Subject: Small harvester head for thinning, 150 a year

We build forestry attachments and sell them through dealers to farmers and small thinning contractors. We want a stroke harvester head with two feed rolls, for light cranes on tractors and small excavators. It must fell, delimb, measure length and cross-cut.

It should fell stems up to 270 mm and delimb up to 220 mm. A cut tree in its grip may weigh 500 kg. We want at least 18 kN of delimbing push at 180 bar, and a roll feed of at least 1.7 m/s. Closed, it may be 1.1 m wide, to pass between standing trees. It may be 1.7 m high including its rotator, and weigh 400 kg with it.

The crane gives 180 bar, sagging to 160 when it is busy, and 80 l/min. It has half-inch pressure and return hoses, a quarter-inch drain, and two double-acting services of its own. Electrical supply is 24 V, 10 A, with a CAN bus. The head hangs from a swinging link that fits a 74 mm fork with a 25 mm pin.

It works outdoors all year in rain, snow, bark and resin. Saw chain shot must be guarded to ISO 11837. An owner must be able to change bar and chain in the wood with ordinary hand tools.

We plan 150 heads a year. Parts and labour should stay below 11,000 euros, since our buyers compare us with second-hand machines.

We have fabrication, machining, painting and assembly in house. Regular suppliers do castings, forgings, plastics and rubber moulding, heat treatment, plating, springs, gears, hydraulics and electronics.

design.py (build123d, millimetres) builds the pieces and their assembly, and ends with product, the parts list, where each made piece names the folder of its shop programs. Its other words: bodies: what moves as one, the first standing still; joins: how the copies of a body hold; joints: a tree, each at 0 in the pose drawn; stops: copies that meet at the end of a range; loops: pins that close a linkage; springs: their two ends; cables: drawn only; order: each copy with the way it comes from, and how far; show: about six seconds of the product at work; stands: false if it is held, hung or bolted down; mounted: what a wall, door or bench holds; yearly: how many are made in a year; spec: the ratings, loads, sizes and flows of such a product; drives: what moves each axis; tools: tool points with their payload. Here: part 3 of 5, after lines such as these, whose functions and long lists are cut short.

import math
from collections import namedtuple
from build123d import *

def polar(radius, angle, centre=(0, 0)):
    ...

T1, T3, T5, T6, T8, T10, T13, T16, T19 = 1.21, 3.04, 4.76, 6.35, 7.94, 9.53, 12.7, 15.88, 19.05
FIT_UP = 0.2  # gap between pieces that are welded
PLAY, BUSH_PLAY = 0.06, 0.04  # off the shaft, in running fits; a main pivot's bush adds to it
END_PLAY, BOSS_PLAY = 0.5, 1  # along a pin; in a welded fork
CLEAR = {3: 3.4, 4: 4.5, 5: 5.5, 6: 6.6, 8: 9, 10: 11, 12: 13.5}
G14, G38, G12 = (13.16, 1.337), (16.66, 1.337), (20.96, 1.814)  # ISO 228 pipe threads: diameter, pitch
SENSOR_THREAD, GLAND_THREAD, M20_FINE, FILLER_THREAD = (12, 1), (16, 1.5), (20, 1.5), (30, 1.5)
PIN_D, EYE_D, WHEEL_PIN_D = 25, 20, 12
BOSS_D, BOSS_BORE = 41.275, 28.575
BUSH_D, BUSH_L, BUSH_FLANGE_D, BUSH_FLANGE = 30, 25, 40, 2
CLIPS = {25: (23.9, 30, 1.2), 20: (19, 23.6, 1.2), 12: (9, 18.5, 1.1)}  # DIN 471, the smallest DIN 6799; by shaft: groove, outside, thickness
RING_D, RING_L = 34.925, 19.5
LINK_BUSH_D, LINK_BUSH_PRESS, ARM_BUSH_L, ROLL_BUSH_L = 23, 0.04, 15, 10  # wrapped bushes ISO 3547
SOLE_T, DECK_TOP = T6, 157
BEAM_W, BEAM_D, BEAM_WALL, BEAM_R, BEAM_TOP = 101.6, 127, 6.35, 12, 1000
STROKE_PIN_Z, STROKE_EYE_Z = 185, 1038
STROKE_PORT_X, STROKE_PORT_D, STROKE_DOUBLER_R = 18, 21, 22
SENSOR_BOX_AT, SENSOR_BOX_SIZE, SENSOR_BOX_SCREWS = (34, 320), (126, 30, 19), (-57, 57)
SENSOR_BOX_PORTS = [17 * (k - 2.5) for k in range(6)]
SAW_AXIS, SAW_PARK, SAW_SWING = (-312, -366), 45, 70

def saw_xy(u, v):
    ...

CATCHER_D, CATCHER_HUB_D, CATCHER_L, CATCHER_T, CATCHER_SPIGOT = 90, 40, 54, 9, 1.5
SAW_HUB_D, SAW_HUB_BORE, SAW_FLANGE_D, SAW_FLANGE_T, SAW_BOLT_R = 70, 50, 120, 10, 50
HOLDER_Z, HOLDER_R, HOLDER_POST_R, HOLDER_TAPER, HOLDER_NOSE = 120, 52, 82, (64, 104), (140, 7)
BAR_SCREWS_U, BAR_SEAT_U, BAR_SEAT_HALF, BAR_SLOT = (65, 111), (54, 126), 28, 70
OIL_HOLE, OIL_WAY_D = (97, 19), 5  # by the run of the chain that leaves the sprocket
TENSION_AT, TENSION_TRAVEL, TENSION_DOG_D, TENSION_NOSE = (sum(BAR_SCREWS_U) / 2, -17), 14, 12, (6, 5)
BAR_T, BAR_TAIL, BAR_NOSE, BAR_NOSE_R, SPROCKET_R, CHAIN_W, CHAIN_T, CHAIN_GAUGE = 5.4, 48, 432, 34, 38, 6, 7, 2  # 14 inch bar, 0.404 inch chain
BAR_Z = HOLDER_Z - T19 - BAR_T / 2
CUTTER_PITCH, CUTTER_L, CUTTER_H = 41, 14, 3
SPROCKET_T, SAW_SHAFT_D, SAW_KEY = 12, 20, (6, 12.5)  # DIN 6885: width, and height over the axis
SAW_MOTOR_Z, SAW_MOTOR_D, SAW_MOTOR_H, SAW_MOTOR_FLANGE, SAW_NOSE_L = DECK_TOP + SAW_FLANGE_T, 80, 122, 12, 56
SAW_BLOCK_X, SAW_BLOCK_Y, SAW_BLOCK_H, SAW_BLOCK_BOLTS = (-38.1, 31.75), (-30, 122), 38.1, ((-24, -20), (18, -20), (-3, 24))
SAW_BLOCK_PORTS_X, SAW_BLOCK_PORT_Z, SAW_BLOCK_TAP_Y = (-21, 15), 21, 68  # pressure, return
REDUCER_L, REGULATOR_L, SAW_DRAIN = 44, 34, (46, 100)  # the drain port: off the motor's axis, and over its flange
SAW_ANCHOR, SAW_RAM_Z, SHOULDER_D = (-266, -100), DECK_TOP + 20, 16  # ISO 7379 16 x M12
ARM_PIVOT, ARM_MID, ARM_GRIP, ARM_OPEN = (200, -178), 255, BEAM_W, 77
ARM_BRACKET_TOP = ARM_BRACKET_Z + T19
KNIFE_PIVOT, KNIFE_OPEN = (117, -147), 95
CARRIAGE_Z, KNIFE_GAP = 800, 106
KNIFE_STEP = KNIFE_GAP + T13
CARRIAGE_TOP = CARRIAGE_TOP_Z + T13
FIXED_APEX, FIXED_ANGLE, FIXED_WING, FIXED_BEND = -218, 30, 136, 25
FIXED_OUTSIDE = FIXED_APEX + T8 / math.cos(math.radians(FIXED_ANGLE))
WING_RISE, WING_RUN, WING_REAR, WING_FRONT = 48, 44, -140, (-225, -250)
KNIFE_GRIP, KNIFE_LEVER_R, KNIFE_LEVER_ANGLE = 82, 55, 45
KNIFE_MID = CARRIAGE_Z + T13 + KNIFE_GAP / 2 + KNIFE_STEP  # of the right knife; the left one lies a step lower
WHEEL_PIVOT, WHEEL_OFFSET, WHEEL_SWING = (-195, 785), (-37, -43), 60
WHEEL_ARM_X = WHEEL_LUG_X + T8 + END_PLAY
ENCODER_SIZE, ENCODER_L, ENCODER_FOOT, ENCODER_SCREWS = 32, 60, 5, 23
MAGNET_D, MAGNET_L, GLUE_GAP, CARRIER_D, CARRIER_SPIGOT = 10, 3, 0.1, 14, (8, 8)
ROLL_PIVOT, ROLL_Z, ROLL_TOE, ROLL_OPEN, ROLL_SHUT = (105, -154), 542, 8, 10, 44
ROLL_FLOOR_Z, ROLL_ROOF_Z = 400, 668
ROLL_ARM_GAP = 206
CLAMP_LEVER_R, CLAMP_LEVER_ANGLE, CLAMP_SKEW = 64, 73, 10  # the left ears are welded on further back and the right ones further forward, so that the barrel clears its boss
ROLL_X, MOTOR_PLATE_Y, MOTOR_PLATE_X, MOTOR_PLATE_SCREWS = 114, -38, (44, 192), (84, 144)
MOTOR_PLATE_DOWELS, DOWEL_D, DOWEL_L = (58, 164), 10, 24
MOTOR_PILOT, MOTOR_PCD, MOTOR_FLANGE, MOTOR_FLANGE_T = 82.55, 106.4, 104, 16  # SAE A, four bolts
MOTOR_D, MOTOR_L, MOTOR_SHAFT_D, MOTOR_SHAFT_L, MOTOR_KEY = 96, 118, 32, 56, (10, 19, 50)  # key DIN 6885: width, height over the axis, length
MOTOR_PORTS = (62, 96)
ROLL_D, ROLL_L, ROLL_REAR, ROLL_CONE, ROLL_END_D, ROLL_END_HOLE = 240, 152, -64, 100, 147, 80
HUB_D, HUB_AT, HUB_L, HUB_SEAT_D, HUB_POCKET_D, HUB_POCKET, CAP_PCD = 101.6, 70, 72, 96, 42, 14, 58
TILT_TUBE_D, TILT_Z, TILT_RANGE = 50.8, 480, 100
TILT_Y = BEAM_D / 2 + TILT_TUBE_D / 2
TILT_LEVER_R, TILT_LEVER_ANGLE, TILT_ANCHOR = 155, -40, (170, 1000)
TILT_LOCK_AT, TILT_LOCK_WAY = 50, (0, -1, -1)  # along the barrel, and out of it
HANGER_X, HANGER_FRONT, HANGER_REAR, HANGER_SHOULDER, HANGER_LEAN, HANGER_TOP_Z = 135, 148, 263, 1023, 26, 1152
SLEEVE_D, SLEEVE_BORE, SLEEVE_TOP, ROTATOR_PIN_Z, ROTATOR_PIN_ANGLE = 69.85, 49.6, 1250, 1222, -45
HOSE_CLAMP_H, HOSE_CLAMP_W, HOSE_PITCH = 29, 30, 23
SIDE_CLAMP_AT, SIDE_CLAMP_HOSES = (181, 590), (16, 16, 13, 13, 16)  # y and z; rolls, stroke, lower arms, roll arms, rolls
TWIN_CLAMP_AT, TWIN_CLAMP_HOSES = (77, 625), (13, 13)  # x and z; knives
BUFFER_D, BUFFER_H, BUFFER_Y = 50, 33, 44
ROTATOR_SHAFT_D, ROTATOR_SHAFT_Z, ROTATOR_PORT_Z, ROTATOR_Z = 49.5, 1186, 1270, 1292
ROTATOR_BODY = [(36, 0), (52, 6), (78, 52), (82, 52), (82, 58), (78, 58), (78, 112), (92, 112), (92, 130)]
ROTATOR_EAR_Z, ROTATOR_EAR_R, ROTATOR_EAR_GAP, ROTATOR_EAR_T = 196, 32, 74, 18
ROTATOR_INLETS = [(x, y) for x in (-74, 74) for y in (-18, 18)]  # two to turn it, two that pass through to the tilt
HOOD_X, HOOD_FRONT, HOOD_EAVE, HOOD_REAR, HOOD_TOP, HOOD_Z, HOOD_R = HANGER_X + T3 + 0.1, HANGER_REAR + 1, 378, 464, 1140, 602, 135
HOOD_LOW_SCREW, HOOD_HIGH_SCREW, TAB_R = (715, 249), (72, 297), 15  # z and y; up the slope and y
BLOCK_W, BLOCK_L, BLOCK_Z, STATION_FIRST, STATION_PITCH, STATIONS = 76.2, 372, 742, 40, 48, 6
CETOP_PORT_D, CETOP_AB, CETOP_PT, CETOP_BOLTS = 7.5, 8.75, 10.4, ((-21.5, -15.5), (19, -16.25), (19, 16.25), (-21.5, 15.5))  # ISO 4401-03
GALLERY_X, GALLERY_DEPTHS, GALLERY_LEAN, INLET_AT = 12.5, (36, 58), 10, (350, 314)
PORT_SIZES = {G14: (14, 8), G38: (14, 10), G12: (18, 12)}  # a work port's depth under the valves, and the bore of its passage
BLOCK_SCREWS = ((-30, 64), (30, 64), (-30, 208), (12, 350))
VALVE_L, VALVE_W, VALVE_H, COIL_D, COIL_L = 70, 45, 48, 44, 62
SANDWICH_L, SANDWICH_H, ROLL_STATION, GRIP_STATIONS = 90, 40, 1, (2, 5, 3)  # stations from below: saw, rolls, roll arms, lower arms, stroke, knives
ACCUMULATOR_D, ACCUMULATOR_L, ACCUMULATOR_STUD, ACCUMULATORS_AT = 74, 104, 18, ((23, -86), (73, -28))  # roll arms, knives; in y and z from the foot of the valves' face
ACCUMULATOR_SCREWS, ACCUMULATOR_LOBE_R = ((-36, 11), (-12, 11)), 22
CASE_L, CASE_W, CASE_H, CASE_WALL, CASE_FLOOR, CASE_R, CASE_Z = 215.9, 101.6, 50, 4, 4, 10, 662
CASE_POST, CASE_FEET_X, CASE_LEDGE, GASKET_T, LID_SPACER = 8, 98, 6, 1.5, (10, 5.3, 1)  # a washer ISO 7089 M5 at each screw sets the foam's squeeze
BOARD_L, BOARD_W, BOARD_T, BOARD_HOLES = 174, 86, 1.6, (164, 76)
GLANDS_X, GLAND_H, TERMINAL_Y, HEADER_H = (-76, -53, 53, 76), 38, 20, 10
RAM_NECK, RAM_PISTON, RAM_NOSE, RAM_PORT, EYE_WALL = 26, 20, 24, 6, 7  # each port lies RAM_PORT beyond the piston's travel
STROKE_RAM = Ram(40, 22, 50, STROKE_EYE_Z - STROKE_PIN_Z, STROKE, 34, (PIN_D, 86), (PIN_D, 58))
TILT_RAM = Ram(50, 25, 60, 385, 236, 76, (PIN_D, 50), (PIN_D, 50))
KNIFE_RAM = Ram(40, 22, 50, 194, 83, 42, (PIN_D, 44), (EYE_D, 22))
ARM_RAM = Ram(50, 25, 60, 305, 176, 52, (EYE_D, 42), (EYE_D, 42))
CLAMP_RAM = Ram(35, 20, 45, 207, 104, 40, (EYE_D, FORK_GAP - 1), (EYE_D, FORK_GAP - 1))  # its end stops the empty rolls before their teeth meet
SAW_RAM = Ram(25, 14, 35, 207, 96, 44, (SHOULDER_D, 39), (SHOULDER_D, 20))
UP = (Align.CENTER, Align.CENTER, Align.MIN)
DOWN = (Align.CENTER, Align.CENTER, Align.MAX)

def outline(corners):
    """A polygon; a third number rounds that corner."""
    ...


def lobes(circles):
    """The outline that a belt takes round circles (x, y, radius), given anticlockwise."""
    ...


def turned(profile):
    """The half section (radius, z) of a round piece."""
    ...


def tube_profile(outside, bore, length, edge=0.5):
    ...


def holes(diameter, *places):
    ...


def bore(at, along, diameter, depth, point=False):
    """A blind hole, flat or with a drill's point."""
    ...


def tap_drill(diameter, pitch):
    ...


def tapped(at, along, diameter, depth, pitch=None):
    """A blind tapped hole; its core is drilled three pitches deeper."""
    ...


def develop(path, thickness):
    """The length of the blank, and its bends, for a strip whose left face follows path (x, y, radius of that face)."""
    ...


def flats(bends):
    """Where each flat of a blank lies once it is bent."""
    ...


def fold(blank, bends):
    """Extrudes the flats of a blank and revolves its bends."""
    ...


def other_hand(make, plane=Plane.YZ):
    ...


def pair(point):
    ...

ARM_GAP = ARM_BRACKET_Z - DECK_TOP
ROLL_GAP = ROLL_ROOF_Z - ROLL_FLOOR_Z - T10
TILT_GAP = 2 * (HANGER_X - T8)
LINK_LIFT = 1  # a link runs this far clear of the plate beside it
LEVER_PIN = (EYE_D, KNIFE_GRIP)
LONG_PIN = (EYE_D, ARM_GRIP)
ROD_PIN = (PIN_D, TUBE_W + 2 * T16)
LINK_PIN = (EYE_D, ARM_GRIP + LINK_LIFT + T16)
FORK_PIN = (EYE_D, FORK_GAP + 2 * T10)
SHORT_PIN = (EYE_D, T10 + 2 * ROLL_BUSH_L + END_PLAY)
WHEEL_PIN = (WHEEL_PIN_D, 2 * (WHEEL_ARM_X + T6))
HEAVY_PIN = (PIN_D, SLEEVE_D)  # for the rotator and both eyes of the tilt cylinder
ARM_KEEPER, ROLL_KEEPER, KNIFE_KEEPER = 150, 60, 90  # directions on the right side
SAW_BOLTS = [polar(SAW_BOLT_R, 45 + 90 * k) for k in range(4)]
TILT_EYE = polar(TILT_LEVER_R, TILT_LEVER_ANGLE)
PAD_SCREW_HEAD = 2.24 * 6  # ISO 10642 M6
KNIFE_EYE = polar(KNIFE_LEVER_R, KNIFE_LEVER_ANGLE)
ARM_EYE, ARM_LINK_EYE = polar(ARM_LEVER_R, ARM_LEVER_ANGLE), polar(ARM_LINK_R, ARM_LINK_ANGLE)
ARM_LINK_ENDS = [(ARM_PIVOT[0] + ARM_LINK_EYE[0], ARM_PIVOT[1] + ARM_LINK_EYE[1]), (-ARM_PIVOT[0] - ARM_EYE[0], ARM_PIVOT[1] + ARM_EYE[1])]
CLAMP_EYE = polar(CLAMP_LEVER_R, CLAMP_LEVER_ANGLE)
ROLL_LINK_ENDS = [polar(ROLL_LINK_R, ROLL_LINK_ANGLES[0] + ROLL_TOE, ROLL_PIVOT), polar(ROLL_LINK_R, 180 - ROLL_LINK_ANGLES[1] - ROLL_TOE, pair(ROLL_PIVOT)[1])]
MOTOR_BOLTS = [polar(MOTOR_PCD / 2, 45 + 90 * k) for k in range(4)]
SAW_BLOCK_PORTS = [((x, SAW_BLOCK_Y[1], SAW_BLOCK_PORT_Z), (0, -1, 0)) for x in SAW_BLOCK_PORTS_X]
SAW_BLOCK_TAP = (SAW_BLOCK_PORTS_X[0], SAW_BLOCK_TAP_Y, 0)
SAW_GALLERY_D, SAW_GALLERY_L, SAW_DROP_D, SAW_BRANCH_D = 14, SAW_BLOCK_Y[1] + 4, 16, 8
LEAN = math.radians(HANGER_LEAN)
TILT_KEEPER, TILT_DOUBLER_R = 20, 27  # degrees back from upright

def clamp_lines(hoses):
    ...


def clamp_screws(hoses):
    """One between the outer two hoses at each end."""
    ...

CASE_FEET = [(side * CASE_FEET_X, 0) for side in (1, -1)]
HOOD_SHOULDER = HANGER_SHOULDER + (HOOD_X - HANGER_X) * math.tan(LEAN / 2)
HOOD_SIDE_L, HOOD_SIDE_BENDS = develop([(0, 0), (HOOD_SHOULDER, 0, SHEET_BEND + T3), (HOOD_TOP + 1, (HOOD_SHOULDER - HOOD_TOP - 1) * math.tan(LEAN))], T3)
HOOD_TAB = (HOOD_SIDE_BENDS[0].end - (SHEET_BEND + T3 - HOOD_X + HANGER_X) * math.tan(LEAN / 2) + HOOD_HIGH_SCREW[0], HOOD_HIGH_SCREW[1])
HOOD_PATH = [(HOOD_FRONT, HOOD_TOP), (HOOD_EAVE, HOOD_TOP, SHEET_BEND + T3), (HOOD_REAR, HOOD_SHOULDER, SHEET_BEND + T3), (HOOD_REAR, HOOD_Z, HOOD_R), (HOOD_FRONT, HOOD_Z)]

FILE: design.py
HOOD_L, HOOD_BENDS = develop(HOOD_PATH, T3)


def hood_side_blank():
    shoulder = HOOD_SIDE_BENDS[0]
    with BuildSketch() as blank:
        add(outline([(HOOD_Z, HOOD_FRONT), (HOOD_SIDE_L, HOOD_FRONT), (HOOD_SIDE_L, HOOD_EAVE), (shoulder.end, HOOD_REAR), (HOOD_Z, HOOD_REAR, HOOD_R)]))
        add(lobes([(*HOOD_LOW_SCREW, TAB_R), (HOOD_LOW_SCREW[0], HOOD_FRONT + TAB_R, TAB_R)]))
        with Locations(((shoulder.start + shoulder.end) / 2, HOOD_FRONT)):
            RectangleRounded(16, 36, 6, mode=Mode.SUBTRACT)  # bend relief
        with Locations(HOOD_LOW_SCREW, HOOD_TAB):
            Circle(CLEAR[8] / 2, mode=Mode.SUBTRACT)
    return blank.sketch


def make_right_hood_side():
    with BuildPart() as piece:
        fold(hood_side_blank(), HOOD_SIDE_BENDS)
    return piece.part


def make_left_hood_side():
    return other_hand(make_right_hood_side, Plane.XY)


def hood_back_blank():
    (eave, shoulder, _), wide = HOOD_BENDS, HOOD_X - T3
    narrow = wide - (HOOD_TOP - HOOD_SHOULDER) * math.tan(LEAN) - 2 * FIT_UP
    half = [(0, narrow), (eave.end, narrow), (shoulder.start, wide - 1.2), (shoulder.end, wide - 1.2), (shoulder.end + 5, wide), (HOOD_L, wide)]
    return outline([*half, *[(x, -y) for x, y in half[::-1]]])


def make_hood_back():
    with BuildPart() as piece:
        fold(hood_back_blank(), HOOD_BENDS)
    return piece.part


# ================================================================ valve block: z along it, the valves on y = 0, its foot on y = -BLOCK_W
STATIONS_Z = [STATION_FIRST + k * STATION_PITCH for k in range(STATIONS)]
GALLERIES = [(side * GALLERY_X, -depth) for side, depth in zip((1, -1), GALLERY_DEPTHS)]  # pressure, return
Port = namedtuple("Port", "at along thread passage")
WORK_THREADS = [(G14, G12), *[(G38, G38)] * (STATIONS - 1)]  # B on the right and A on the left; the saw motor's whole flow leaves by the first A
WORK_PORTS = [Port((side * BLOCK_W / 2, -PORT_SIZES[size][0], z), (-side, 0, 0), size, PORT_SIZES[size][1]) for z, sizes in zip(STATIONS_Z, WORK_THREADS) for side, size in zip((1, -1), sizes)]
INLETS = [((side * BLOCK_W / 2, GALLERIES[k][1], INLET_AT[k]), (-side, 0, 0), BLOCK_W / 2 - side * GALLERIES[k][0]) for k, side in ((0, 1), (1, 1), (1, -1))]  # pressure, return, and the saw motor's return
GALLERY_ENDS = [((x, y, z), (0, 0, 1 if z == 0 else -1)) for x, y in GALLERIES for z in (0, BLOCK_L)]
FEEDS = [((0, 0, z + math.copysign(CETOP_PT, x)), (math.copysign(math.sin(math.radians(GALLERY_LEAN)), x), -math.cos(math.radians(GALLERY_LEAN)), 0), -y) for z in STATIONS_Z for x, y in GALLERIES]
VALVE_TAPS = [(x, 0, z + dz) for z in STATIONS_Z for x, dz in CETOP_BOLTS]
WORK_PORT_L = BLOCK_W / 2 - CETOP_AB
INLET_D = 14


def make_valve_block():
    with BuildPart() as piece:
        Box(BLOCK_W, BLOCK_W, BLOCK_L, align=(Align.CENTER, Align.MAX, Align.MIN))
        for at, along in GALLERY_ENDS:
            bore(at, along, tap_drill(*G12), BLOCK_L / 2 + 2)
            bore(at, along, G12[0], 15)
        for at, along, depth in INLETS:
            tapped(at, along, G12[0], 12, G12[1])
            bore(at, along, INLET_D, depth, point=True)
        for at, along, size, passage in WORK_PORTS:
            tapped(at, along, size[0], 13, size[1])
            bore(at, along, passage, WORK_PORT_L, point=True)
            bore((math.copysign(CETOP_AB, at[0]), 0, at[2]), (0, -1, 0), CETOP_PORT_D, -at[1], point=True)
        for at, along, depth in FEEDS:
            bore(Vector(at) - Vector(along), along, CETOP_PORT_D, depth + 1, point=True)
        for at in VALVE_TAPS:
            tapped(at, (0, -1, 0), 5, 11)
        for x, z in BLOCK_SCREWS:
            tapped((x, -BLOCK_W, z), (0, 1, 0), 8, 13)
        for y, z in ACCUMULATOR_SCREWS:
            tapped((-BLOCK_W / 2, y, z), (1, 0, 0), 8, 16)
    return piece.part


def make_accumulator_plate():
    """Drawn in y and z; it is screwed to the block's left side."""
    (front, high), (rear, _) = ACCUMULATOR_SCREWS
    with BuildPart() as piece:
        extrude(lobes([(front, high, high), (rear, high, high)]), T6)
        extrude(lobes([*[(*at, ACCUMULATOR_LOBE_R) for at in ACCUMULATORS_AT], (rear, high, high)]), T6)
        holes(CLEAR[8], *ACCUMULATOR_SCREWS)
        holes(M20_FINE[0] + 0.5, *ACCUMULATORS_AT)
    return piece.part


# ================================================================ controller
CASE_SCREWS = [(x * (CASE_L / 2 - CASE_POST), y * (CASE_W / 2 - CASE_POST)) for x in (1, -1) for y in (1, -1)]
BOARD_SCREWS = [(x * BOARD_HOLES[0] / 2, y * BOARD_HOLES[1] / 2) for x in (1, -1) for y in (1, -1)]
BOARD_Z = CASE_FLOOR + CASE_LEDGE
CASE_ROOM = (BOARD_L + 6, CASE_W - 2 * CASE_WALL)
CASE_WELLS = [(BOARD_HOLES[0] - 10, CASE_ROOM[1]), (CASE_ROOM[0], BOARD_HOLES[1] - 12)]  # they leave a post in each corner


def make_controller_case():
    with BuildPart() as piece:
        Box(CASE_L, CASE_W, CASE_H, align=UP)
        for (length, width), floor in ((CASE_ROOM, BOARD_Z), *[(well, CASE_FLOOR) for well in CASE_WELLS]):
            with BuildSketch(Plane.XY.offset(floor)):
                RectangleRounded(length, width, CASE_R)
            extrude(amount=CASE_H, mode=Mode.SUBTRACT)
        for x, y in CASE_SCREWS:
            tapped((x, y, CASE_H), (0, 0, -1), 4, 12)
        for x, y in BOARD_SCREWS:
            tapped((x, y, BOARD_Z), (0, 0, -1), 3, 6)
        for x, y in CASE_FEET:
            tapped((x, y, 0), (0, 0, 1), 6, 12)
        for x in GLANDS_X:
            bore((x, CASE_W / 2, GLAND_H), (0, -1, 0), GLAND_THREAD[0], CASE_WALL + 1)
    return piece.part


def make_controller_lid():
    with BuildPart() as piece:
        with BuildSketch():
            RectangleRounded(CASE_L, CASE_W, 3)
        extrude(amount=T5)
        holes(CLEAR[4], *CASE_SCREWS)
    return piece.part


def make_lid_gasket():
    with BuildPart() as piece:
        with BuildSketch():
            RectangleRounded(CASE_L, CASE_W, 3)
            RectangleRounded(*CASE_ROOM, CASE_R, mode=Mode.SUBTRACT)
        extrude(amount=GASKET_T)
        holes(LID_SPACER[0] + 0.4, *CASE_SCREWS)
    return piece.part


def make_board():
    with BuildPart() as piece:
        with BuildSketch():
            RectangleRounded(BOARD_L, BOARD_W, 4)
        extrude(amount=BOARD_T)
        holes(3.2, *BOARD_SCREWS)
    return piece.part


# ================================================================ bought parts
def hexagon(across, low, high):
    extrude(Plane.XY.offset(low) * outline([polar(across / math.sqrt(3), 60 * k) for k in range(6)]), high - low)


def stud(at, along, diameter, length):
    with Locations(Plane(at, z_dir=along).location):
        Cylinder(diameter / 2, length, align=UP)


def hex_bolt(d, length):
    across, head = {6: (10, 4), 8: (13, 5.3), 10: (16, 6.4), 12: (18, 7.5)}[d]
    with BuildPart() as piece:
        hexagon(across, 0, head)
        Cylinder(d / 2, length, align=DOWN)
    return piece.part


def socket_screw(d, length, head=None, dome=0.3, shoulder=None):
    across, high, key = head or {3: (5.5, 3, 2.5), 4: (7, 4, 3), 5: (8.5, 5, 4), 8: (13, 8, 6), 10: (16, 10, 8), 12: (18, 12, 10)}[d]
    neck, rise = shoulder or (d, 0)
    shank = [(d / 2, 0), (neck / 2, 0), (neck / 2, rise)] if shoulder else [(d / 2, 0)]
    with BuildPart() as piece:
        revolve(turned([(0, -length), (d / 2, -length), *shank, (across / 2, rise), (across / 2, rise + high - dome), (across / 2 - dome, rise + high), (0, rise + high)]), Axis.Z)
        extrude(Plane.XY.offset(rise + high) * outline([polar(key / math.sqrt(3), 60 * k) for k in range(6)]), -0.55 * high, mode=Mode.SUBTRACT)
    return piece.part


def button_screw(d, length):
    across, high, key = {6: (10.5, 3.3, 4), 8: (14, 4.4, 5)}[d]
    return socket_screw(d, length, (across, high, key), high - 1)


def sunk_screw(length):
    head = PAD_SCREW_HEAD / 2
    with BuildPart() as piece:
        revolve(turned([(0, -length), (3, -length), (3, 3 - head), (head, 0), (0, 0)]), Axis.Z)
        extrude(outline([polar(4 / math.sqrt(3), 60 * k) for k in range(6)]), -2.5, mode=Mode.SUBTRACT)
    return piece.part


def nut(d, across, high):
    with BuildPart() as piece:
        hexagon(across, 0, high)
        holes(d, (0, 0))
    return piece.part


def make_dowel():
    r = DOWEL_D / 2
    with BuildPart() as piece:
        revolve(turned([(0, 0), (r - 1, 0), (r, 1), (r, DOWEL_L - 1), (r - 1, DOWEL_L), (0, DOWEL_L)]), Axis.Z)
    return piece.part


def link_bush(length):
    with BuildPart() as piece:
        revolve(turned(tube_profile(LINK_BUSH_D + LINK_BUSH_PRESS, EYE_D, length, 0.4)), Axis.Z)
    return piece.part


def set_screw(d, length):
    with BuildPart() as piece:
        Cylinder(d / 2, length, align=DOWN)
        extrude(outline([polar(d / 2 / math.sqrt(3), 60 * k) for k in range(6)]), -0.6 * d, mode=Mode.SUBTRACT)
    return piece.part


def o_ring(inside, cord):
    with BuildPart() as piece:
        Torus((inside + cord) / 2, cord / 2)
    return piece.part


def shoulder_screw(length):
    return socket_screw(12, 18, (24, 11, 8), 1, (SHOULDER_D - PLAY, length))


def ring(outside, inside, thickness, mouth=0):
    with BuildPart() as piece:
        Cylinder(outside / 2, thickness, align=UP)
        holes(inside, (0, 0))
        if mouth:
            Box(outside, mouth, thickness, align=(Align.MIN, Align.CENTER, Align.MIN), mode=Mode.SUBTRACT)
    return piece.part


def circlip(shaft):
    groove, outside, thickness = CLIPS[shaft]
    return ring(outside, groove, thickness, 0.85 * groove if shaft == WHEEL_PIN_D else 3)


def make_shaft_washer():
    return ring(HUB_POCKET_D - 2, CLEAR[8], T5)


def make_grease_nipple():
    with BuildPart() as piece:
        revolve(turned([(0, -5), (3, -5), (3, 3), (2, 5), (3.2, 8), (2, 10.5), (0, 10.5)]), Axis.Z)
        hexagon(7, 0, 3)
    return piece.part


def ram_ports(ram, base, rod):
    """Each port: how far along the barrel, the way out of it, and the way its nipple points."""
    return [(at, Vector(out).normalized(), ahead) for at, (out, ahead) in ((ram.cap - RAM_PORT, base), (ram.cap + RAM_PISTON + ram.stroke + RAM_PORT, rod))]


PORT_RISE, NIPPLE_L = 11, 16
KNIFE_PORTS = ram_ports(KNIFE_RAM, ((0, 0, 1), (-0.5, 0.9, 0)), ((0, 0, -1), (-1, 0, 0)))
ARM_PORTS = ram_ports(ARM_RAM, ((0, 0, 1), (1, 0, 0)), ((0, 0, -1), (1, 1, 0)))
CLAMP_PORTS = ram_ports(CLAMP_RAM, ((0, 1, 1), (0, 0, 1)), ((0, 0, 1), (0, 0, 1)))
SAW_RAM_PORTS = ram_ports(SAW_RAM, *[((0, -1, 0), (0, -1, 0))] * 2)
TILT_PORTS = ram_ports(TILT_RAM, *[((0, 0, 1), None)] * 2)
TILT_LOCK_PORT = (TILT_LOCK_AT, Vector(TILT_LOCK_WAY).normalized())


def port_head(ram, port):
    return Vector(port[0], 0, 0) + Vector(port[1]) * (ram.outside / 2 + PORT_RISE)


def ram_barrel(ram, ports=()):
    """The base eye lies at the origin; the barrel runs along x."""
    eye, wide = ram.base_eye
    with BuildPart() as piece:
        Cylinder(eye / 2 + EYE_WALL, wide)
        stud((eye / 2 + 1, 0, 0), (1, 0, 0), ram.rod + 4, RAM_NECK)
        stud((RAM_NECK, 0, 0), (1, 0, 0), ram.outside, ram.shortest - RAM_NECK - RAM_NOSE)
        for port in ports:
            stud((port[0], 0, 0), port[1], 16 if port[2] else 22, ram.outside / 2 + PORT_RISE + 6 * bool(port[2]))
            if port[2]:
                stud(port_head(ram, port), port[2], 11, NIPPLE_L)
            else:
                bore(port_head(ram, port), -Vector(port[1]), G14[0], 12)
        bore((ram.cap, 0, 0), (1, 0, 0), ram.bore, RAM_PISTON + ram.stroke)
        bore((ram.cap, 0, 0), (1, 0, 0), ram.rod + 0.1, ram.shortest)
        holes(eye, (0, 0))
    return piece.part


def make_tilt_barrel():
    """Its cap takes the tilt lock, which lies between the base port and the bore."""
    barrel = ram_barrel(TILT_RAM, TILT_PORTS)
    with BuildPart() as piece:
        add(barrel)
        stud((TILT_LOCK_AT, 0, 0), TILT_LOCK_PORT[1], 30, TILT_RAM.outside / 2 + PORT_RISE)
        bore(port_head(TILT_RAM, TILT_LOCK_PORT), -TILT_LOCK_PORT[1], M20_FINE[0], 24)
    return piece.part


TILT_LOCK_PLUG = (30, 0, 30)


def make_tilt_lock():
    with BuildPart() as piece:
        Cylinder(M20_FINE[0] / 2, 20, align=DOWN)
        hexagon(24, 0, 8)
        stud((0, 0, 8), (0, 0, 1), 36, 45)
        stud((0, 0, TILT_LOCK_PLUG[2]), (1, 0, 0), 16, TILT_LOCK_PLUG[0])
    return piece.part


STROKE_PORT_Y, STROKE_PORT_L = 44, 14
STROKE_PORTS = [(0, -STROKE_PORT_Y, side * STROKE_PORT_X) for side in (1, -1)]


def make_stroke_barrel():
    """Both ports lie in a block behind its base eye."""
    barrel = ram_barrel(STROKE_RAM)
    with BuildPart() as piece:
        add(barrel)
        with Locations((0, -STROKE_PORT_Y, 0)):
            Box(24, STROKE_PORT_Y - 14, 2 * STROKE_PORT_X + 24, align=(Align.CENTER, Align.MIN, Align.CENTER))
        for at in STROKE_PORTS:
            bore(at, (0, 1, 0), G38[0], STROKE_PORT_L)
    return piece.part


def ram_rod(ram):
    """The rod eye lies at the origin; the piston lies toward -x."""
    eye, wide = ram.rod_eye
    length = ram.shortest - ram.cap
    with BuildPart() as piece:
        Cylinder(eye / 2 + EYE_WALL, wide)
        stud((0, 0, 0), (-1, 0, 0), ram.rod, length)
        stud((-length, 0, 0), (1, 0, 0), ram.bore - 0.1, RAM_PISTON)
        holes(eye, (0, 0))
    return piece.part


HOSE_ENDS = {G14: (19, 18, 16, 48), G38: (22, 21, 19, 56), G12: (27, 25, 24, 36)}  # spanner, height of the bend, ferrule, reach
TWIN_PITCH = 22


def hose_elbow(thread, outlets=1):
    """A banjo: only its hollow bolt turns as it is fitted, and its leg may point any way."""
    across, high, ferrule, reach = HOSE_ENDS[thread]
    tiers = [high + k * TWIN_PITCH for k in range(outlets)]
    top = tiers[-1] + ferrule / 2 + 1
    with BuildPart() as piece:
        Cylinder(thread[0] / 2, 10, align=DOWN)
        Cylinder(across / 2, top, align=UP)
        hexagon(across - 3, top, top + 7)
        for z in tiers:
            stud((0, 0, z), (1, 0, 0), thread[0] - 2, reach)
            stud((reach / 2, 0, z), (1, 0, 0), ferrule, reach / 2)
        bore((0, 0, -10), (0, 0, 1), thread[0] - 6, tiers[-1] + 14)
        for z in tiers:
            bore((reach, 0, z), (-1, 0, 0), thread[0] - 6.5, reach)
    return piece.part


STRAIGHT_L, UNION_NECK, BULKHEAD_TAIL, BULKHEAD_H, LOCK_NUT_H, SWIVEL_GRIP = 36, 23, 20, 72, 7, 12
SWIVEL_Z = LOCK_NUT_H + 2
BULKHEAD_L = T16 + SWIVEL_Z + SWIVEL_GRIP


def straight_end(thread, length, screwed=10, neck=0):
    """A hose end with a male thread; a neck brings its hexagon out through a wall."""
    across, _, ferrule, _ = HOSE_ENDS[thread]
    with BuildPart() as piece:
        Cylinder(thread[0] / 2, screwed, align=DOWN)
        Cylinder(ferrule / 2, neck + length, align=UP)
        hexagon(across, neck, neck + 8)
        holes(thread[0] - 7, (0, 0))
    return piece.part


def swivel_end(thread):
    across, _, ferrule, _ = HOSE_ENDS[thread]
    with BuildPart() as piece:
        hexagon(across - 2, 0, 18)
        Cylinder(thread[0] / 2 - 1, BULKHEAD_H - SWIVEL_Z, align=UP)
        stud((0, 0, 28), (0, 0, 1), ferrule, BULKHEAD_H - SWIVEL_Z - 28)
        bore((0, 0, 0), (0, 0, 1), thread[0], SWIVEL_GRIP + 1)
        holes(thread[0] - 7, (0, 0))
    return piece.part


def line_valve(across, length, adjuster=0):
    with BuildPart() as piece:
        Cylinder(G14[0] / 2, 10, align=DOWN)
        hexagon(across, 0, length)
        if adjuster:
            stud((0, 0, length / 2), (1, 0, 0), 16, adjuster)
        bore((0, 0, length), (0, 0, -1), G14[0], 13)
        holes(6, (0, 0))
    return piece.part


def hose_clamp(hoses):
    with BuildPart() as piece:
        Box(len(hoses) * HOSE_PITCH, HOSE_CLAMP_W, HOSE_CLAMP_H, align=UP)
        for x, d in zip(clamp_lines(hoses), hoses):
            bore((x, -HOSE_CLAMP_W / 2, HOSE_CLAMP_H / 2), (0, 1, 0), d, HOSE_CLAMP_W)
        holes(CLEAR[5], *[(x, 0) for x in clamp_screws(hoses)])
    return piece.part


def make_accumulator():
    r, neck = ACCUMULATOR_D / 2, M20_FINE[0] / 2
    with BuildPart() as piece:
        revolve(turned([(0, -ACCUMULATOR_STUD), (neck, -ACCUMULATOR_STUD), (neck, 0), (14, 0), (14, 12), (r, 12, 22), (r, ACCUMULATOR_L, 30), (0, ACCUMULATOR_L)]), Axis.Z)
        hexagon(30, 0, 10)
        bore((0, 0, -ACCUMULATOR_STUD), (0, 0, 1), G14[0], 13)
    return piece.part


def make_port_plug():
    return socket_screw(G12[0], 12, (26, 4, 10))


def make_gland():
    with BuildPart() as piece:
        revolve(turned([(0, -8), (8, -8), (8, 2), (7.6, 2), (7.6, 5.5), (10.6, 5.5), (10.6, 19), (7.6, 25), (0, 25)]), Axis.Z)
        hexagon(19, 0, 3.5)
        holes(9, (0, 0))
    return piece.part


SENSOR_L, SENSOR_REACH = 40, (5, 5, 16, 16)  # stroke, saw, tilt; each is set 2 off its target, and locked


def sensor(reach):
    with BuildPart() as piece:
        stud((0, 0, -reach), (0, 0, 1), SENSOR_THREAD[0], SENSOR_L)
        hexagon(17, 0, 4)
    return piece.part


def make_sensor_box():
    with BuildPart() as piece:
        Box(*SENSOR_BOX_SIZE, align=UP)
        for x in SENSOR_BOX_PORTS:
            stud((x, 0, 0), (0, 0, 1), 12, SENSOR_BOX_SIZE[2] + 8)
        holes(CLEAR[4], *[(x, 0) for x in SENSOR_BOX_SCREWS])
    return piece.part


def make_encoder():
    with BuildPart() as piece:
        extrude(lobes([(0, -ENCODER_SCREWS, 6), (0, 0, 20), (0, ENCODER_SCREWS, 6), (0, 0.01, 20)]), ENCODER_FOOT)
        Box(ENCODER_SIZE, ENCODER_SIZE, ENCODER_L, align=UP)
        stud((0, 0, ENCODER_L), (0, 0, 1), 12, 8)
        holes(CLEAR[4], (0, ENCODER_SCREWS), (0, -ENCODER_SCREWS))
    return piece.part


def make_magnet():
    with BuildPart() as piece:
        Cylinder(MAGNET_D / 2, MAGNET_L, align=UP)
    return piece.part


def make_buffer():
    with BuildPart() as piece:
        revolve(turned([(0, -14), (5, -14), (5, 0), (BUFFER_D / 2, 0), (BUFFER_D / 2, 8), (BUFFER_D / 2 - 8, BUFFER_H), (0, BUFFER_H)]), Axis.Z)
    return piece.part


OIL_NIPPLE_H = 18


def make_oil_nipple():
    with BuildPart() as piece:
        Cylinder(6 / 2, 6, align=DOWN)
        hexagon(10, 0, 6)
        Cylinder(5, OIL_NIPPLE_H, align=UP)
        holes(3, (0, 0))
    return piece.part


def make_filler_cap():
    with BuildPart() as piece:
        revolve(turned([(0, -12), (FILLER_THREAD[0] / 2, -12), (FILLER_THREAD[0] / 2, 0), (21, 0), (21, 12, 4), (0, 14)]), Axis.Z)
    return piece.part


PUMP_H = 34


def make_oil_pump():
    with BuildPart() as piece:
        revolve(turned([(0, -150), (5, -150), (5, -60), (13, -60), (13, -14), (FILLER_THREAD[0] / 2, -14), (FILLER_THREAD[0] / 2, 0), (19, 0), (19, PUMP_H, 3), (0, PUMP_H)]), Axis.Z)
    return piece.part


VALVE_SEAT, PLUG_X, PLUG_H = 21, 62, 66
SANDWICH_TAP = (-SANDWICH_L / 2, 0, SANDWICH_H / 2)


def make_valve():
    """Sits on z = 0; y runs against the block's length."""
    with BuildPart() as piece:
        Box(VALVE_L, VALVE_W, VALVE_H, align=UP)
        for side in (1, -1):
            stud((0, 0, VALVE_H / 2), (side, 0, 0), COIL_D, VALVE_L / 2 + COIL_L)
            with Locations((side * PLUG_X, 0, VALVE_H / 2)):
                Box(28, 28, PLUG_H - VALVE_H / 2, align=UP)
        for x, z in CETOP_BOLTS:
            holes(CLEAR[5], (x, -z))
            bore((x, -z, VALVE_SEAT), (0, 0, 1), 9.5, VALVE_H)
    return piece.part


def sandwich(tapping):
    """Lies under a valve; its two relief cartridges stand out on the right."""
    with BuildPart() as piece:
        Box(SANDWICH_L, VALVE_W, SANDWICH_H, align=UP)
        for y in (11, -11):
            stud((SANDWICH_L / 2, y, SANDWICH_H / 2), (1, 0, 0), 19, 30)
        holes(CLEAR[5], *[(x, -z) for x, z in CETOP_BOLTS])
        if tapping:
            bore(SANDWICH_TAP, (1, 0, 0), G14[0], 13)
    return piece.part


MOTOR_PORT_X = MOTOR_D / 2 + 6
HUB_SEAT_Z = MOTOR_PLATE_Y + T19 - ROLL_REAR + HUB_AT


def make_roll_motor():
    """z = 0 is the face of the flange; the bearing nose points to +z."""
    with BuildPart() as piece:
        with BuildSketch():
            RectangleRounded(MOTOR_FLANGE, MOTOR_FLANGE, 14)
        extrude(amount=-MOTOR_FLANGE_T)
        revolve(turned([(0, -MOTOR_L), (MOTOR_D / 2, -MOTOR_L, 6), (MOTOR_D / 2, 0), (MOTOR_PILOT / 2 - 0.05, 0), (MOTOR_PILOT / 2 - 0.05, T19), (38, T19 + 10), (38, HUB_SEAT_Z - 3, 5), (0, HUB_SEAT_Z - 3)]), Axis.Z)
        with Locations((0, 0, -MOTOR_PORTS[0] + 16)):
            Box(MOTOR_PORT_X, 44, MOTOR_PORTS[1] - MOTOR_PORTS[0] + 32, align=(Align.MIN, Align.CENTER, Align.MAX))
        for z in MOTOR_PORTS:
            bore((MOTOR_PORT_X, 0, -z), (-1, 0, 0), G38[0], 13)
        for x, y in MOTOR_BOLTS:
            bore((x, y, 0), (0, 0, -1), 12, MOTOR_FLANGE_T)
        bore((0, 0, HUB_SEAT_Z), (0, 0, -1), 38.1, 150)
        bore((0, 0, 20), (0, 0, 1), 56.1, 20.2)
    return piece.part

def make_roll_motor_shaft():
    end = HUB_SEAT_Z + MOTOR_SHAFT_L
    with BuildPart() as piece:
        revolve(turned([(0, HUB_SEAT_Z - 148), (19, HUB_SEAT_Z - 148), (19, 20.1), (28, 20.1), (28, 40.1), (19, 40.1), (19, HUB_SEAT_Z), (MOTOR_SHAFT_D / 2 - 0.01, HUB_SEAT_Z), (MOTOR_SHAFT_D / 2 - 0.01, end), (0, end)]), Axis.Z)
        with Locations((0, 0, end - 2)):
            Box(MOTOR_KEY[1], MOTOR_KEY[0] - 0.04, MOTOR_KEY[2], align=(Align.MIN, Align.CENTER, Align.MAX))
        bore((0, 0, end), (0, 0, -1), 8, 20)
    return piece.part


SPROCKET_Z = BAR_Z - SPROCKET_T / 2 - SAW_MOTOR_Z
SAW_SHAFT_END = SPROCKET_Z + CATCHER_SPIGOT + END_PLAY


def make_saw_motor():
    with BuildPart() as piece:
        r, nose = SAW_MOTOR_D / 2, SAW_HUB_BORE / 2 - 0.05
        revolve(turned([(0, -SAW_NOSE_L), (nose, -SAW_NOSE_L), (nose, 0), (SAW_FLANGE_D / 2, 0), (SAW_FLANGE_D / 2, SAW_MOTOR_FLANGE), (r - 4, SAW_MOTOR_FLANGE), (r - 4, 40), (r, 46), (r, SAW_MOTOR_H), (0, SAW_MOTOR_H)]), Axis.Z)
        holes(CLEAR[8], *SAW_BOLTS)
        for x, y in SAW_BLOCK_BOLTS:
            bore((x, y, SAW_MOTOR_H), (0, 0, -1), 8, 16)
        for x in SAW_BLOCK_PORTS_X:
            bore((x, 0, SAW_MOTOR_H), (0, 0, -1), SAW_DROP_D, 20)
        stud((-r + 4, 0, SAW_DRAIN[1]), (-1, 0, 0), 22, SAW_DRAIN[0] - r + 4)
        bore((-SAW_DRAIN[0], 0, SAW_DRAIN[1]), (1, 0, 0), G14[0], 13)
        bore((0, 0, -SAW_NOSE_L), (0, 0, 1), 26.1, 100)
        bore((0, 0, 40), (0, 0, 1), 52.1, 40.2)
    return piece.part


def make_saw_motor_shaft():
    r = SAW_SHAFT_D / 2 - 0.01
    with BuildPart() as piece:
        revolve(turned([(0, SAW_SHAFT_END), (r, SAW_SHAFT_END), (r, SPROCKET_Z + SPROCKET_T), (13, SPROCKET_Z + SPROCKET_T), (13, 40.1), (26, 40.1), (26, 80.1), (0, 80.1)]), Axis.Z)
        with Locations((0, 0, SAW_SHAFT_END)):
            Box(SAW_KEY[1], SAW_KEY[0] - 0.04, SPROCKET_Z + SPROCKET_T - SAW_SHAFT_END, align=(Align.MIN, Align.CENTER, Align.MIN))
        bore((0, 0, SPROCKET_Z), (0, 0, 1), 8, 20)
    return piece.part


def make_sprocket():
    with BuildPart() as piece:
        Cylinder(SPROCKET_R - 0.05, SPROCKET_T)
        extrude(Plane.XY.offset(-CHAIN_GAUGE / 2 - 0.1) * (lobes([(0, 0, 40), (0.01, 0, 40)]) - lobes([(0, 0, SPROCKET_R - 5.5), (0.01, 0, SPROCKET_R - 5.5)])), CHAIN_GAUGE + 0.2, mode=Mode.SUBTRACT)
        holes(SAW_SHAFT_D, (0, 0))
        Box(SAW_KEY[1] + 0.3, SAW_KEY[0], SPROCKET_T, align=(Align.MIN, Align.CENTER, Align.CENTER), mode=Mode.SUBTRACT)
    return piece.part


def chain_track(offset):
    return lobes([(0, 0, SPROCKET_R + offset), (BAR_NOSE, 0, BAR_NOSE_R + offset)])


def make_saw_bar():
    with BuildPart() as piece:
        extrude(chain_track(0), BAR_T / 2, both=True)
        extrude(chain_track(1) - chain_track(-5.5), CHAIN_GAUGE / 2 + 0.05, both=True, mode=Mode.SUBTRACT)
        Box(2 * BAR_TAIL, 100, 10, mode=Mode.SUBTRACT)
        with BuildSketch():
            with Locations((sum(BAR_SCREWS_U) / 2, 0)):
                SlotOverall(BAR_SLOT, 10.2)
        extrude(amount=BAR_T, both=True, mode=Mode.SUBTRACT)
        holes(TENSION_NOSE[0] + 0.2, TENSION_AT)
        with BuildSketch():
            with Locations(OIL_HOLE):
                SlotOverall(TENSION_TRAVEL + 6, 4)  # the oil inlet, open at any tension
        extrude(amount=BAR_T, mode=Mode.SUBTRACT)
        bore((*OIL_HOLE, 0), (0, 1, 0), CHAIN_GAUGE, SPROCKET_R)
    return piece.part


def make_saw_chain():
    with BuildPart() as piece:
        extrude(chain_track(CHAIN_W) - chain_track(0), CHAIN_T / 2, both=True)
        extrude(chain_track(1) - chain_track(-5), CHAIN_GAUGE / 2, both=True)
        for k in range(10):
            u = 20 + k * CUTTER_PITCH
            edge = SPROCKET_R + CHAIN_W + (BAR_NOSE_R - SPROCKET_R) * u / BAR_NOSE
            for side in (1, -1):
                extrude(outline([(u, side * (edge - 2)), (u + side * CUTTER_L, side * (edge - 2)), (u + side * CUTTER_L, side * (edge + CUTTER_H)), (u, side * (edge + 1))]), CHAIN_T / 2 * side * (-1) ** k)
    return piece.part


def make_rotator():
    top = ROTATOR_BODY[-1][1]
    with BuildPart() as piece:
        revolve(turned([(0, 0), *ROTATOR_BODY, (0, top)]), Axis.Z)
        ear = lobes([(-50, top, 0), (50, top, 0), (0, ROTATOR_EAR_Z, ROTATOR_EAR_R)])
        for x in (ROTATOR_EAR_GAP / 2, -ROTATOR_EAR_GAP / 2 - ROTATOR_EAR_T):
            extrude(Plane.YZ.offset(x) * ear, ROTATOR_EAR_T)
        for x, y in ROTATOR_INLETS:
            stud((x, y, top), (0, 0, 1), 13, NIPPLE_L)
        bore((-80, 0, ROTATOR_EAR_Z), (1, 0, 0), PIN_D, 160)
        bore((0, 0, 0), (0, 0, 1), ROTATOR_SHAFT_D + 0.1, 70)
        bore((0, 0, 60), (0, 0, 1), 110.2, 40.2)
    return piece.part


def make_rotator_shaft():
    r, low = ROTATOR_SHAFT_D / 2, ROTATOR_SHAFT_Z - ROTATOR_Z
    with BuildPart() as piece:
        revolve(turned([(0, low), (r - 2, low), (r, low + 2), (r, 60.1), (55, 60.1), (55, 100.1), (0, 100.1)]), Axis.Z)
        bore((r, 0, ROTATOR_PIN_Z - ROTATOR_Z), (-1, 0, 0), PIN_D, 2 * r)
        for side in (1, -1):
            bore((side * r, 0, ROTATOR_PORT_Z - ROTATOR_Z), (-side, 0, 0), G14[0], 13)
    return piece.part


# ================================================================ places
X, Y, Z = Vector(1, 0, 0), Vector(0, 1, 0), Vector(0, 0, 1)


def facing(at, out, ahead=None):
    return Plane(at, x_dir=ahead, z_dir=out).location


def side_view(x):
    return facing((x, 0, 0), X, Y)


def front_view(y):
    return facing((0, y, 0), -Y, X)


def along(base, path):
    """Where the blank of a strip starts, for a path that is drawn on base."""
    (x, y), (dx, dy) = path[0][:2], (path[1][0] - path[0][0], path[1][1] - path[0][1])
    return base * facing((x, y, 0), (dy, -dx, 0), (dx, dy, 0))


def over(z=0):
    """Turns a piece over about a line along y at that height."""
    return Pos(0, 0, z) * Rot(0, 180, 0) * Pos(0, 0, -z)


def point(place, *at):
    return (place * Pos(*at)).position


def way(place, direction):
    return point(place, *direction) - place.position


def ram_places(base, eye, axis):
    return [facing(at, axis, Vector(eye) - Vector(base)) for at in (base, eye)]


def bush_places(middle, gap):
    return [middle * turn * Pos(0, 0, gap / 2 - BOSS_PLAY / 2 - BUSH_FLANGE) for turn in (Location(), over())]


def clip_place(pin, size):
    return pin * Pos(0, 0, -size[1] - END_PLAY - CLIPS[size[0]][2] - 0.05)


def pin_tops(pivot, z, angle):
    return [Pos(pivot[0], pivot[1], z) * Rot(0, 0, angle), Pos(-pivot[0], pivot[1], z) * Rot(0, 0, 180 - angle)]


def fork(middle, grip):
    """The lower and the upper plate of a fork."""
    return [middle * Pos(0, 0, -grip / 2), middle * Pos(0, 0, grip / 2 - T10)]


def fork_rings(middle, eye, grip):
    return [middle * Pos(*eye, z) for z in (T10 - grip / 2, grip / 2 - T10 - RING_L)]


SAW = Pos(*SAW_AXIS) * Rot(0, 0, SAW_PARK)
SAW_MOTOR = Pos(*SAW_AXIS, SAW_MOTOR_Z)
SAW_BLOCK = SAW_MOTOR * Pos(0, 0, SAW_MOTOR_H)
SAW_POST = saw_xy(HOLDER_POST_R, 0)
KNIVES = [Pos(*KNIFE_PIVOT, KNIFE_MID), Pos(*pair(KNIFE_PIVOT)[1], KNIFE_MID - KNIFE_STEP)]
KNIFE_HANDS = [KNIVES[0], KNIVES[1] * over()]
KNIFE_PLATES = [[knife * Pos(0, 0, z) * turn for knife, turn in zip(KNIVES, (Location(), over(T10 / 2)))] for z in (-KNIFE_GRIP / 2, KNIFE_GRIP / 2 - T10)]
KNIFE_EYES = [point(hand, *KNIFE_EYE) for hand in KNIFE_HANDS]
KNIFE_ANCHORS = [Vector(-knife.position.X, knife.position.Y, knife.position.Z) for knife in KNIVES]
ARMS = [Pos(*ARM_PIVOT, ARM_MID), over(ARM_MID) * Pos(*ARM_PIVOT, ARM_MID)]
ARM_BOSSES = [Pos(x, y, DECK_TOP + ARM_GAP / 2) * Rot(0, 0, angle) for (x, y), angle in zip(pair(ARM_PIVOT), (0, 180))]
ARM_EYES = [point(arm, *ARM_EYE) for arm in ARMS]
ARM_LINK_Z = ARM_MID + ARM_GRIP / 2 + LINK_LIFT
ARM_LINK = facing((*ARM_LINK_ENDS[0], ARM_LINK_Z), Z, Vector(ARM_LINK_ENDS[1]) - Vector(ARM_LINK_ENDS[0]))
ROLL_ARMS = [turn * Pos(*ROLL_PIVOT, ROLL_Z) * Rot(0, 0, ROLL_TOE) for turn in (Location(), over(ROLL_Z))]
ROLL_BOSSES = [Pos(x, y, ROLL_ROOF_Z - ROLL_GAP / 2) * Rot(0, 0, -90) for x, y in pair(ROLL_PIVOT)]
ROLL_PLATES = [place for arm in ROLL_ARMS for place in fork(arm, ROLL_ARM_GAP + 2 * T10)]
ROLL_LINK_Z = (ROLL_Z - ROLL_ARM_GAP / 2 - T10 - END_PLAY / 2 - ROLL_BUSH_L, ROLL_Z - ROLL_ARM_GAP / 2 + END_PLAY / 2)  # of the bushes, which stand a little proud
CLAMP_LEVERS = [arm * Rot(0, 0, side * CLAMP_SKEW) for arm, side in zip(ROLL_ARMS, (-1, 1))]
CLAMP_EYES = [point(lever, *CLAMP_EYE) for lever in CLAMP_LEVERS]
MOTORS = [arm * Pos(ROLL_X, MOTOR_PLATE_Y + T19, 0) * Rot(90, 0, 0) for arm in ROLL_ARMS]
ROLLS = [arm * Pos(ROLL_X, ROLL_REAR, 0) * Rot(90, 0, 0) for arm in ROLL_ARMS]
SHAFT_ENDS = [*[roll * Pos(0, 0, HUB_AT + HUB_L - HUB_POCKET) for roll in ROLLS], facing((*SAW_AXIS, BAR_Z - SPROCKET_T / 2), -Z)]
TILT = facing((0, TILT_Y, TILT_Z), X, Y)
TILT_PIN = point(TILT, *TILT_EYE)
TILT_DOUBLERS = [facing((side * HANGER_X, TILT_Y, TILT_Z), side * X, (0, *polar(1, 90 - TILT_KEEPER))) for side in (1, -1)]
HANGER_SIDES = [facing((side * HANGER_X, 0, 0), -X, Z) for side in (1, -1)]
HOOD_SIDES = [facing((side * HOOD_X, 0, 0), -X, Z) for side in (1, -1)]
HOOD_HIGH = point(HOOD_SIDES[0] * flats(HOOD_SIDE_BENDS)[1], *HOOD_TAB)
HOOD_SCREWS = [facing((side * at[0], at[1], at[2]), (side * out[0], 0, out[1])) for side in (1, -1) for at, out in (((HOOD_X, *HOOD_LOW_SCREW[::-1]), (1, 0)), (tuple(HOOD_HIGH), polar(1, HANGER_LEAN)))]
WHEEL_ARM = facing((0, *WHEEL_PIVOT), X, Y)
WHEEL_AXLE = WHEEL_ARM * Pos(*WHEEL_OFFSET)
WHEEL_ENDS = [WHEEL_AXLE, WHEEL_AXLE * over()]
ENCODER = WHEEL_AXLE * Pos(0, 0, WHEEL_ARM_X + T6)
FIXED_WINGS = [facing((0, FIXED_OUTSIDE, CARRIAGE_TOP), Vector(run).cross(Z), run) for run in ((*polar(1, -FIXED_ANGLE), 0), (*polar(1, 180 + FIXED_ANGLE), 0))]
WING_SLOPES = [facing((side * BEAM_W / 2, 0, CARRIAGE_TOP + WING_RISE), (WING_RISE, 0, side * WING_RUN), (side * WING_RUN, 0, -WING_RISE)) for side in (1, -1)]
ROTATOR_AT = Pos(0, 0, ROTATOR_Z)
ROTATOR = ROTATOR_AT * Rot(0, 0, ROTATOR_PIN_ANGLE)
BLOCK = Pos(0, HANGER_REAR + BLOCK_W, BLOCK_Z)
VALVE_FACES = [BLOCK * facing((0, 0, z), Y, X) for z in STATIONS_Z]
VALVES = [place * Pos(0, 0, SANDWICH_H * (k in (ROLL_STATION, *GRIP_STATIONS))) for k, place in enumerate(VALVE_FACES)]
VALVE_SCREWS = [[VALVES[k] * Pos(x, -z, VALVE_SEAT) for k in range(STATIONS) if (k in (ROLL_STATION, *GRIP_STATIONS)) == stacked for x, z in CETOP_BOLTS] for stacked in (False, True)]
GRIP_TAPS = [VALVE_FACES[k] * facing(SANDWICH_TAP, -X) for k in GRIP_STATIONS]
ACCUMULATOR_PLATE = BLOCK * side_view(-BLOCK_W / 2 - T6)
ACCUMULATORS = [ACCUMULATOR_PLATE * Pos(*at, T6) for at in ACCUMULATORS_AT]
SIDE_CLAMPS = [facing((side * (HANGER_X - T8), *SIDE_CLAMP_AT), -side * X, Y) for side in (1, -1)]
TWIN_CLAMPS = [facing((x, HANGER_REAR - T6, z), -Y, x * X) for x, z in pair(TWIN_CLAMP_AT)]
CASE = facing((0, HANGER_REAR, CASE_Z), Y, -X)

STROKE_RAM_AT = ram_places((0, 0, STROKE_PIN_Z), (0, 0, STROKE_EYE_Z), X)
TILT_RAM_AT = ram_places((0, *TILT_ANCHOR), TILT_PIN, X)
KNIFE_RAMS_AT = [ram_places(base, eye, axis) for base, eye, axis in zip(KNIFE_ANCHORS, KNIFE_EYES, (Z, -Z))]
ARM_RAM_AT = ram_places(ARM_EYES[1], ARM_EYES[0], Z)
CLAMP_RAM_AT = ram_places(CLAMP_EYES[1], CLAMP_EYES[0], Z)
SAW_RAM_AT = ram_places((*SAW_ANCHOR, SAW_RAM_Z), (*SAW_POST, SAW_RAM_Z), Z)

KNIFE_PINS = pin_tops(KNIFE_PIVOT, CARRIAGE_TOP, KNIFE_KEEPER)
ARM_PINS = pin_tops(ARM_PIVOT, ARM_BRACKET_TOP, ARM_KEEPER)
ROLL_PINS = pin_tops(ROLL_PIVOT, ROLL_ROOF_Z + T10, ROLL_KEEPER)
STROKE_DOUBLERS = [facing((side * BEAM_W / 2, 0, STROKE_PIN_Z), side * X, -Y) for side in (1, -1)]
KEEPERS = [*KNIFE_PINS, *ARM_PINS, *ROLL_PINS, *[doublers[0] * Pos(0, 0, T10) for doublers in (TILT_DOUBLERS, STROKE_DOUBLERS)]]
LEVER_PINS = [facing(eye + Z * KNIFE_GRIP / 2, Z, -Y) for eye in KNIFE_EYES]
LONG_PINS = [Pos(ARM_EYES[0]) * Pos(0, 0, ARM_GRIP / 2)]
ROD_PIN_AT = facing((ROD_PIN[1] / 2, 0, STROKE_EYE_Z), X, -Y)
LINK_PINS = [Pos(x, y, ARM_LINK_Z + T16) for x, y in ARM_LINK_ENDS]
FORK_PINS = [facing(eye + Z * FORK_PIN[1] / 2, Z, -Y) for eye in CLAMP_EYES]
SHORT_PINS = [facing((x, y, ROLL_LINK_Z[1] + ROLL_BUSH_L), Z, ahead) for (x, y), ahead in zip(ROLL_LINK_ENDS, (Y, -Y))]
WHEEL_PIN_AT = WHEEL_ARM * Pos(0, 0, WHEEL_PIN[1] / 2) * Rot(0, 0, 90)
HEAVY_PINS = [ROTATOR * facing((SLEEVE_D / 2, 0, ROTATOR_PIN_Z - ROTATOR_Z), X, Z), *[facing(at + X * HEAVY_PIN[1] / 2, X, Y) for at in (Vector(0, *TILT_ANCHOR), TILT_PIN)]]
CLIP_PLACES = [clip_place(pin, size) for pins, size in ((LEVER_PINS, LEVER_PIN), (LONG_PINS, LONG_PIN), (LINK_PINS, LINK_PIN), (FORK_PINS, FORK_PIN), (SHORT_PINS, SHORT_PIN)) for pin in pins]
KNIFE_BOSSES = [knife * Rot(0, 0, angle) for knife, angle in zip(KNIVES, (-20, 200))]
BOSSES = [*[(place, KNIFE_GAP, BOSS_D) for place in KNIFE_BOSSES], *[(place, ARM_GAP, BOSS_D) for place in ARM_BOSSES], *[(place, ROLL_GAP, BOSS_D) for place in ROLL_BOSSES], (TILT, TILT_GAP, TILT_TUBE_D)]

WORK_ELBOWS = [BLOCK * facing(port.at, -Vector(port.along), -Y) for port in WORK_PORTS]
REDUCERS = [SAW_BLOCK * facing(SAW_BLOCK_TAP, -Z, -X), WORK_ELBOWS[0]]
REGULATOR = REDUCERS[0] * Pos(0, 0, REDUCER_L)
SMALL_ELBOWS = [
    *[TILT_RAM_AT[0] * facing(port_head(TILT_RAM, port), Z, (-0.7, 0.7, 0) if k == 0 else -X) for k, port in enumerate(TILT_PORTS)],
    *[ROTATOR * facing((side * ROTATOR_SHAFT_D / 2, 0, ROTATOR_PORT_Z - ROTATOR_Z), side * X, (0, 1, 0.2)) for side in (1, -1)],
    facing(point(REGULATOR, 0, 0, REGULATOR_L), -Z, (-0.5, 1, 0)), REDUCERS[1] * Pos(0, 0, REDUCER_L), SAW_MOTOR * facing((-SAW_DRAIN[0], 0, SAW_DRAIN[1]), -X, Y),
]
MOTOR_ELBOWS = [motor * facing((MOTOR_PORT_X, 0, -z), X, ahead) for motor in MOTORS for z, ahead in zip(MOTOR_PORTS, ((0, 0.9, -1), (0, -0.2, -1)))]
ELBOWS, TEES = [*WORK_ELBOWS[4:10], *MOTOR_ELBOWS], [*WORK_ELBOWS[2:4], *WORK_ELBOWS[10:]]
LARGE_ELBOWS = [*[BLOCK * facing(at, -Vector(along), -Y) for at, along, _ in INLETS], WORK_ELBOWS[1], *[SAW_BLOCK * facing(at, Y, Z) for at, _ in SAW_BLOCK_PORTS]]
STRAIGHT_ENDS = [*GRIP_TAPS[:2], *[place * facing((0, 0, -ACCUMULATOR_STUD), -Z) for place in ACCUMULATORS]]
STROKE_UNIONS = [facing(point(STROKE_RAM_AT[0], *at), Y, Z) for at in STROKE_PORTS]
TILT_LOCK = TILT_RAM_AT[0] * facing(port_head(TILT_RAM, TILT_LOCK_PORT), TILT_LOCK_PORT[1], -X)
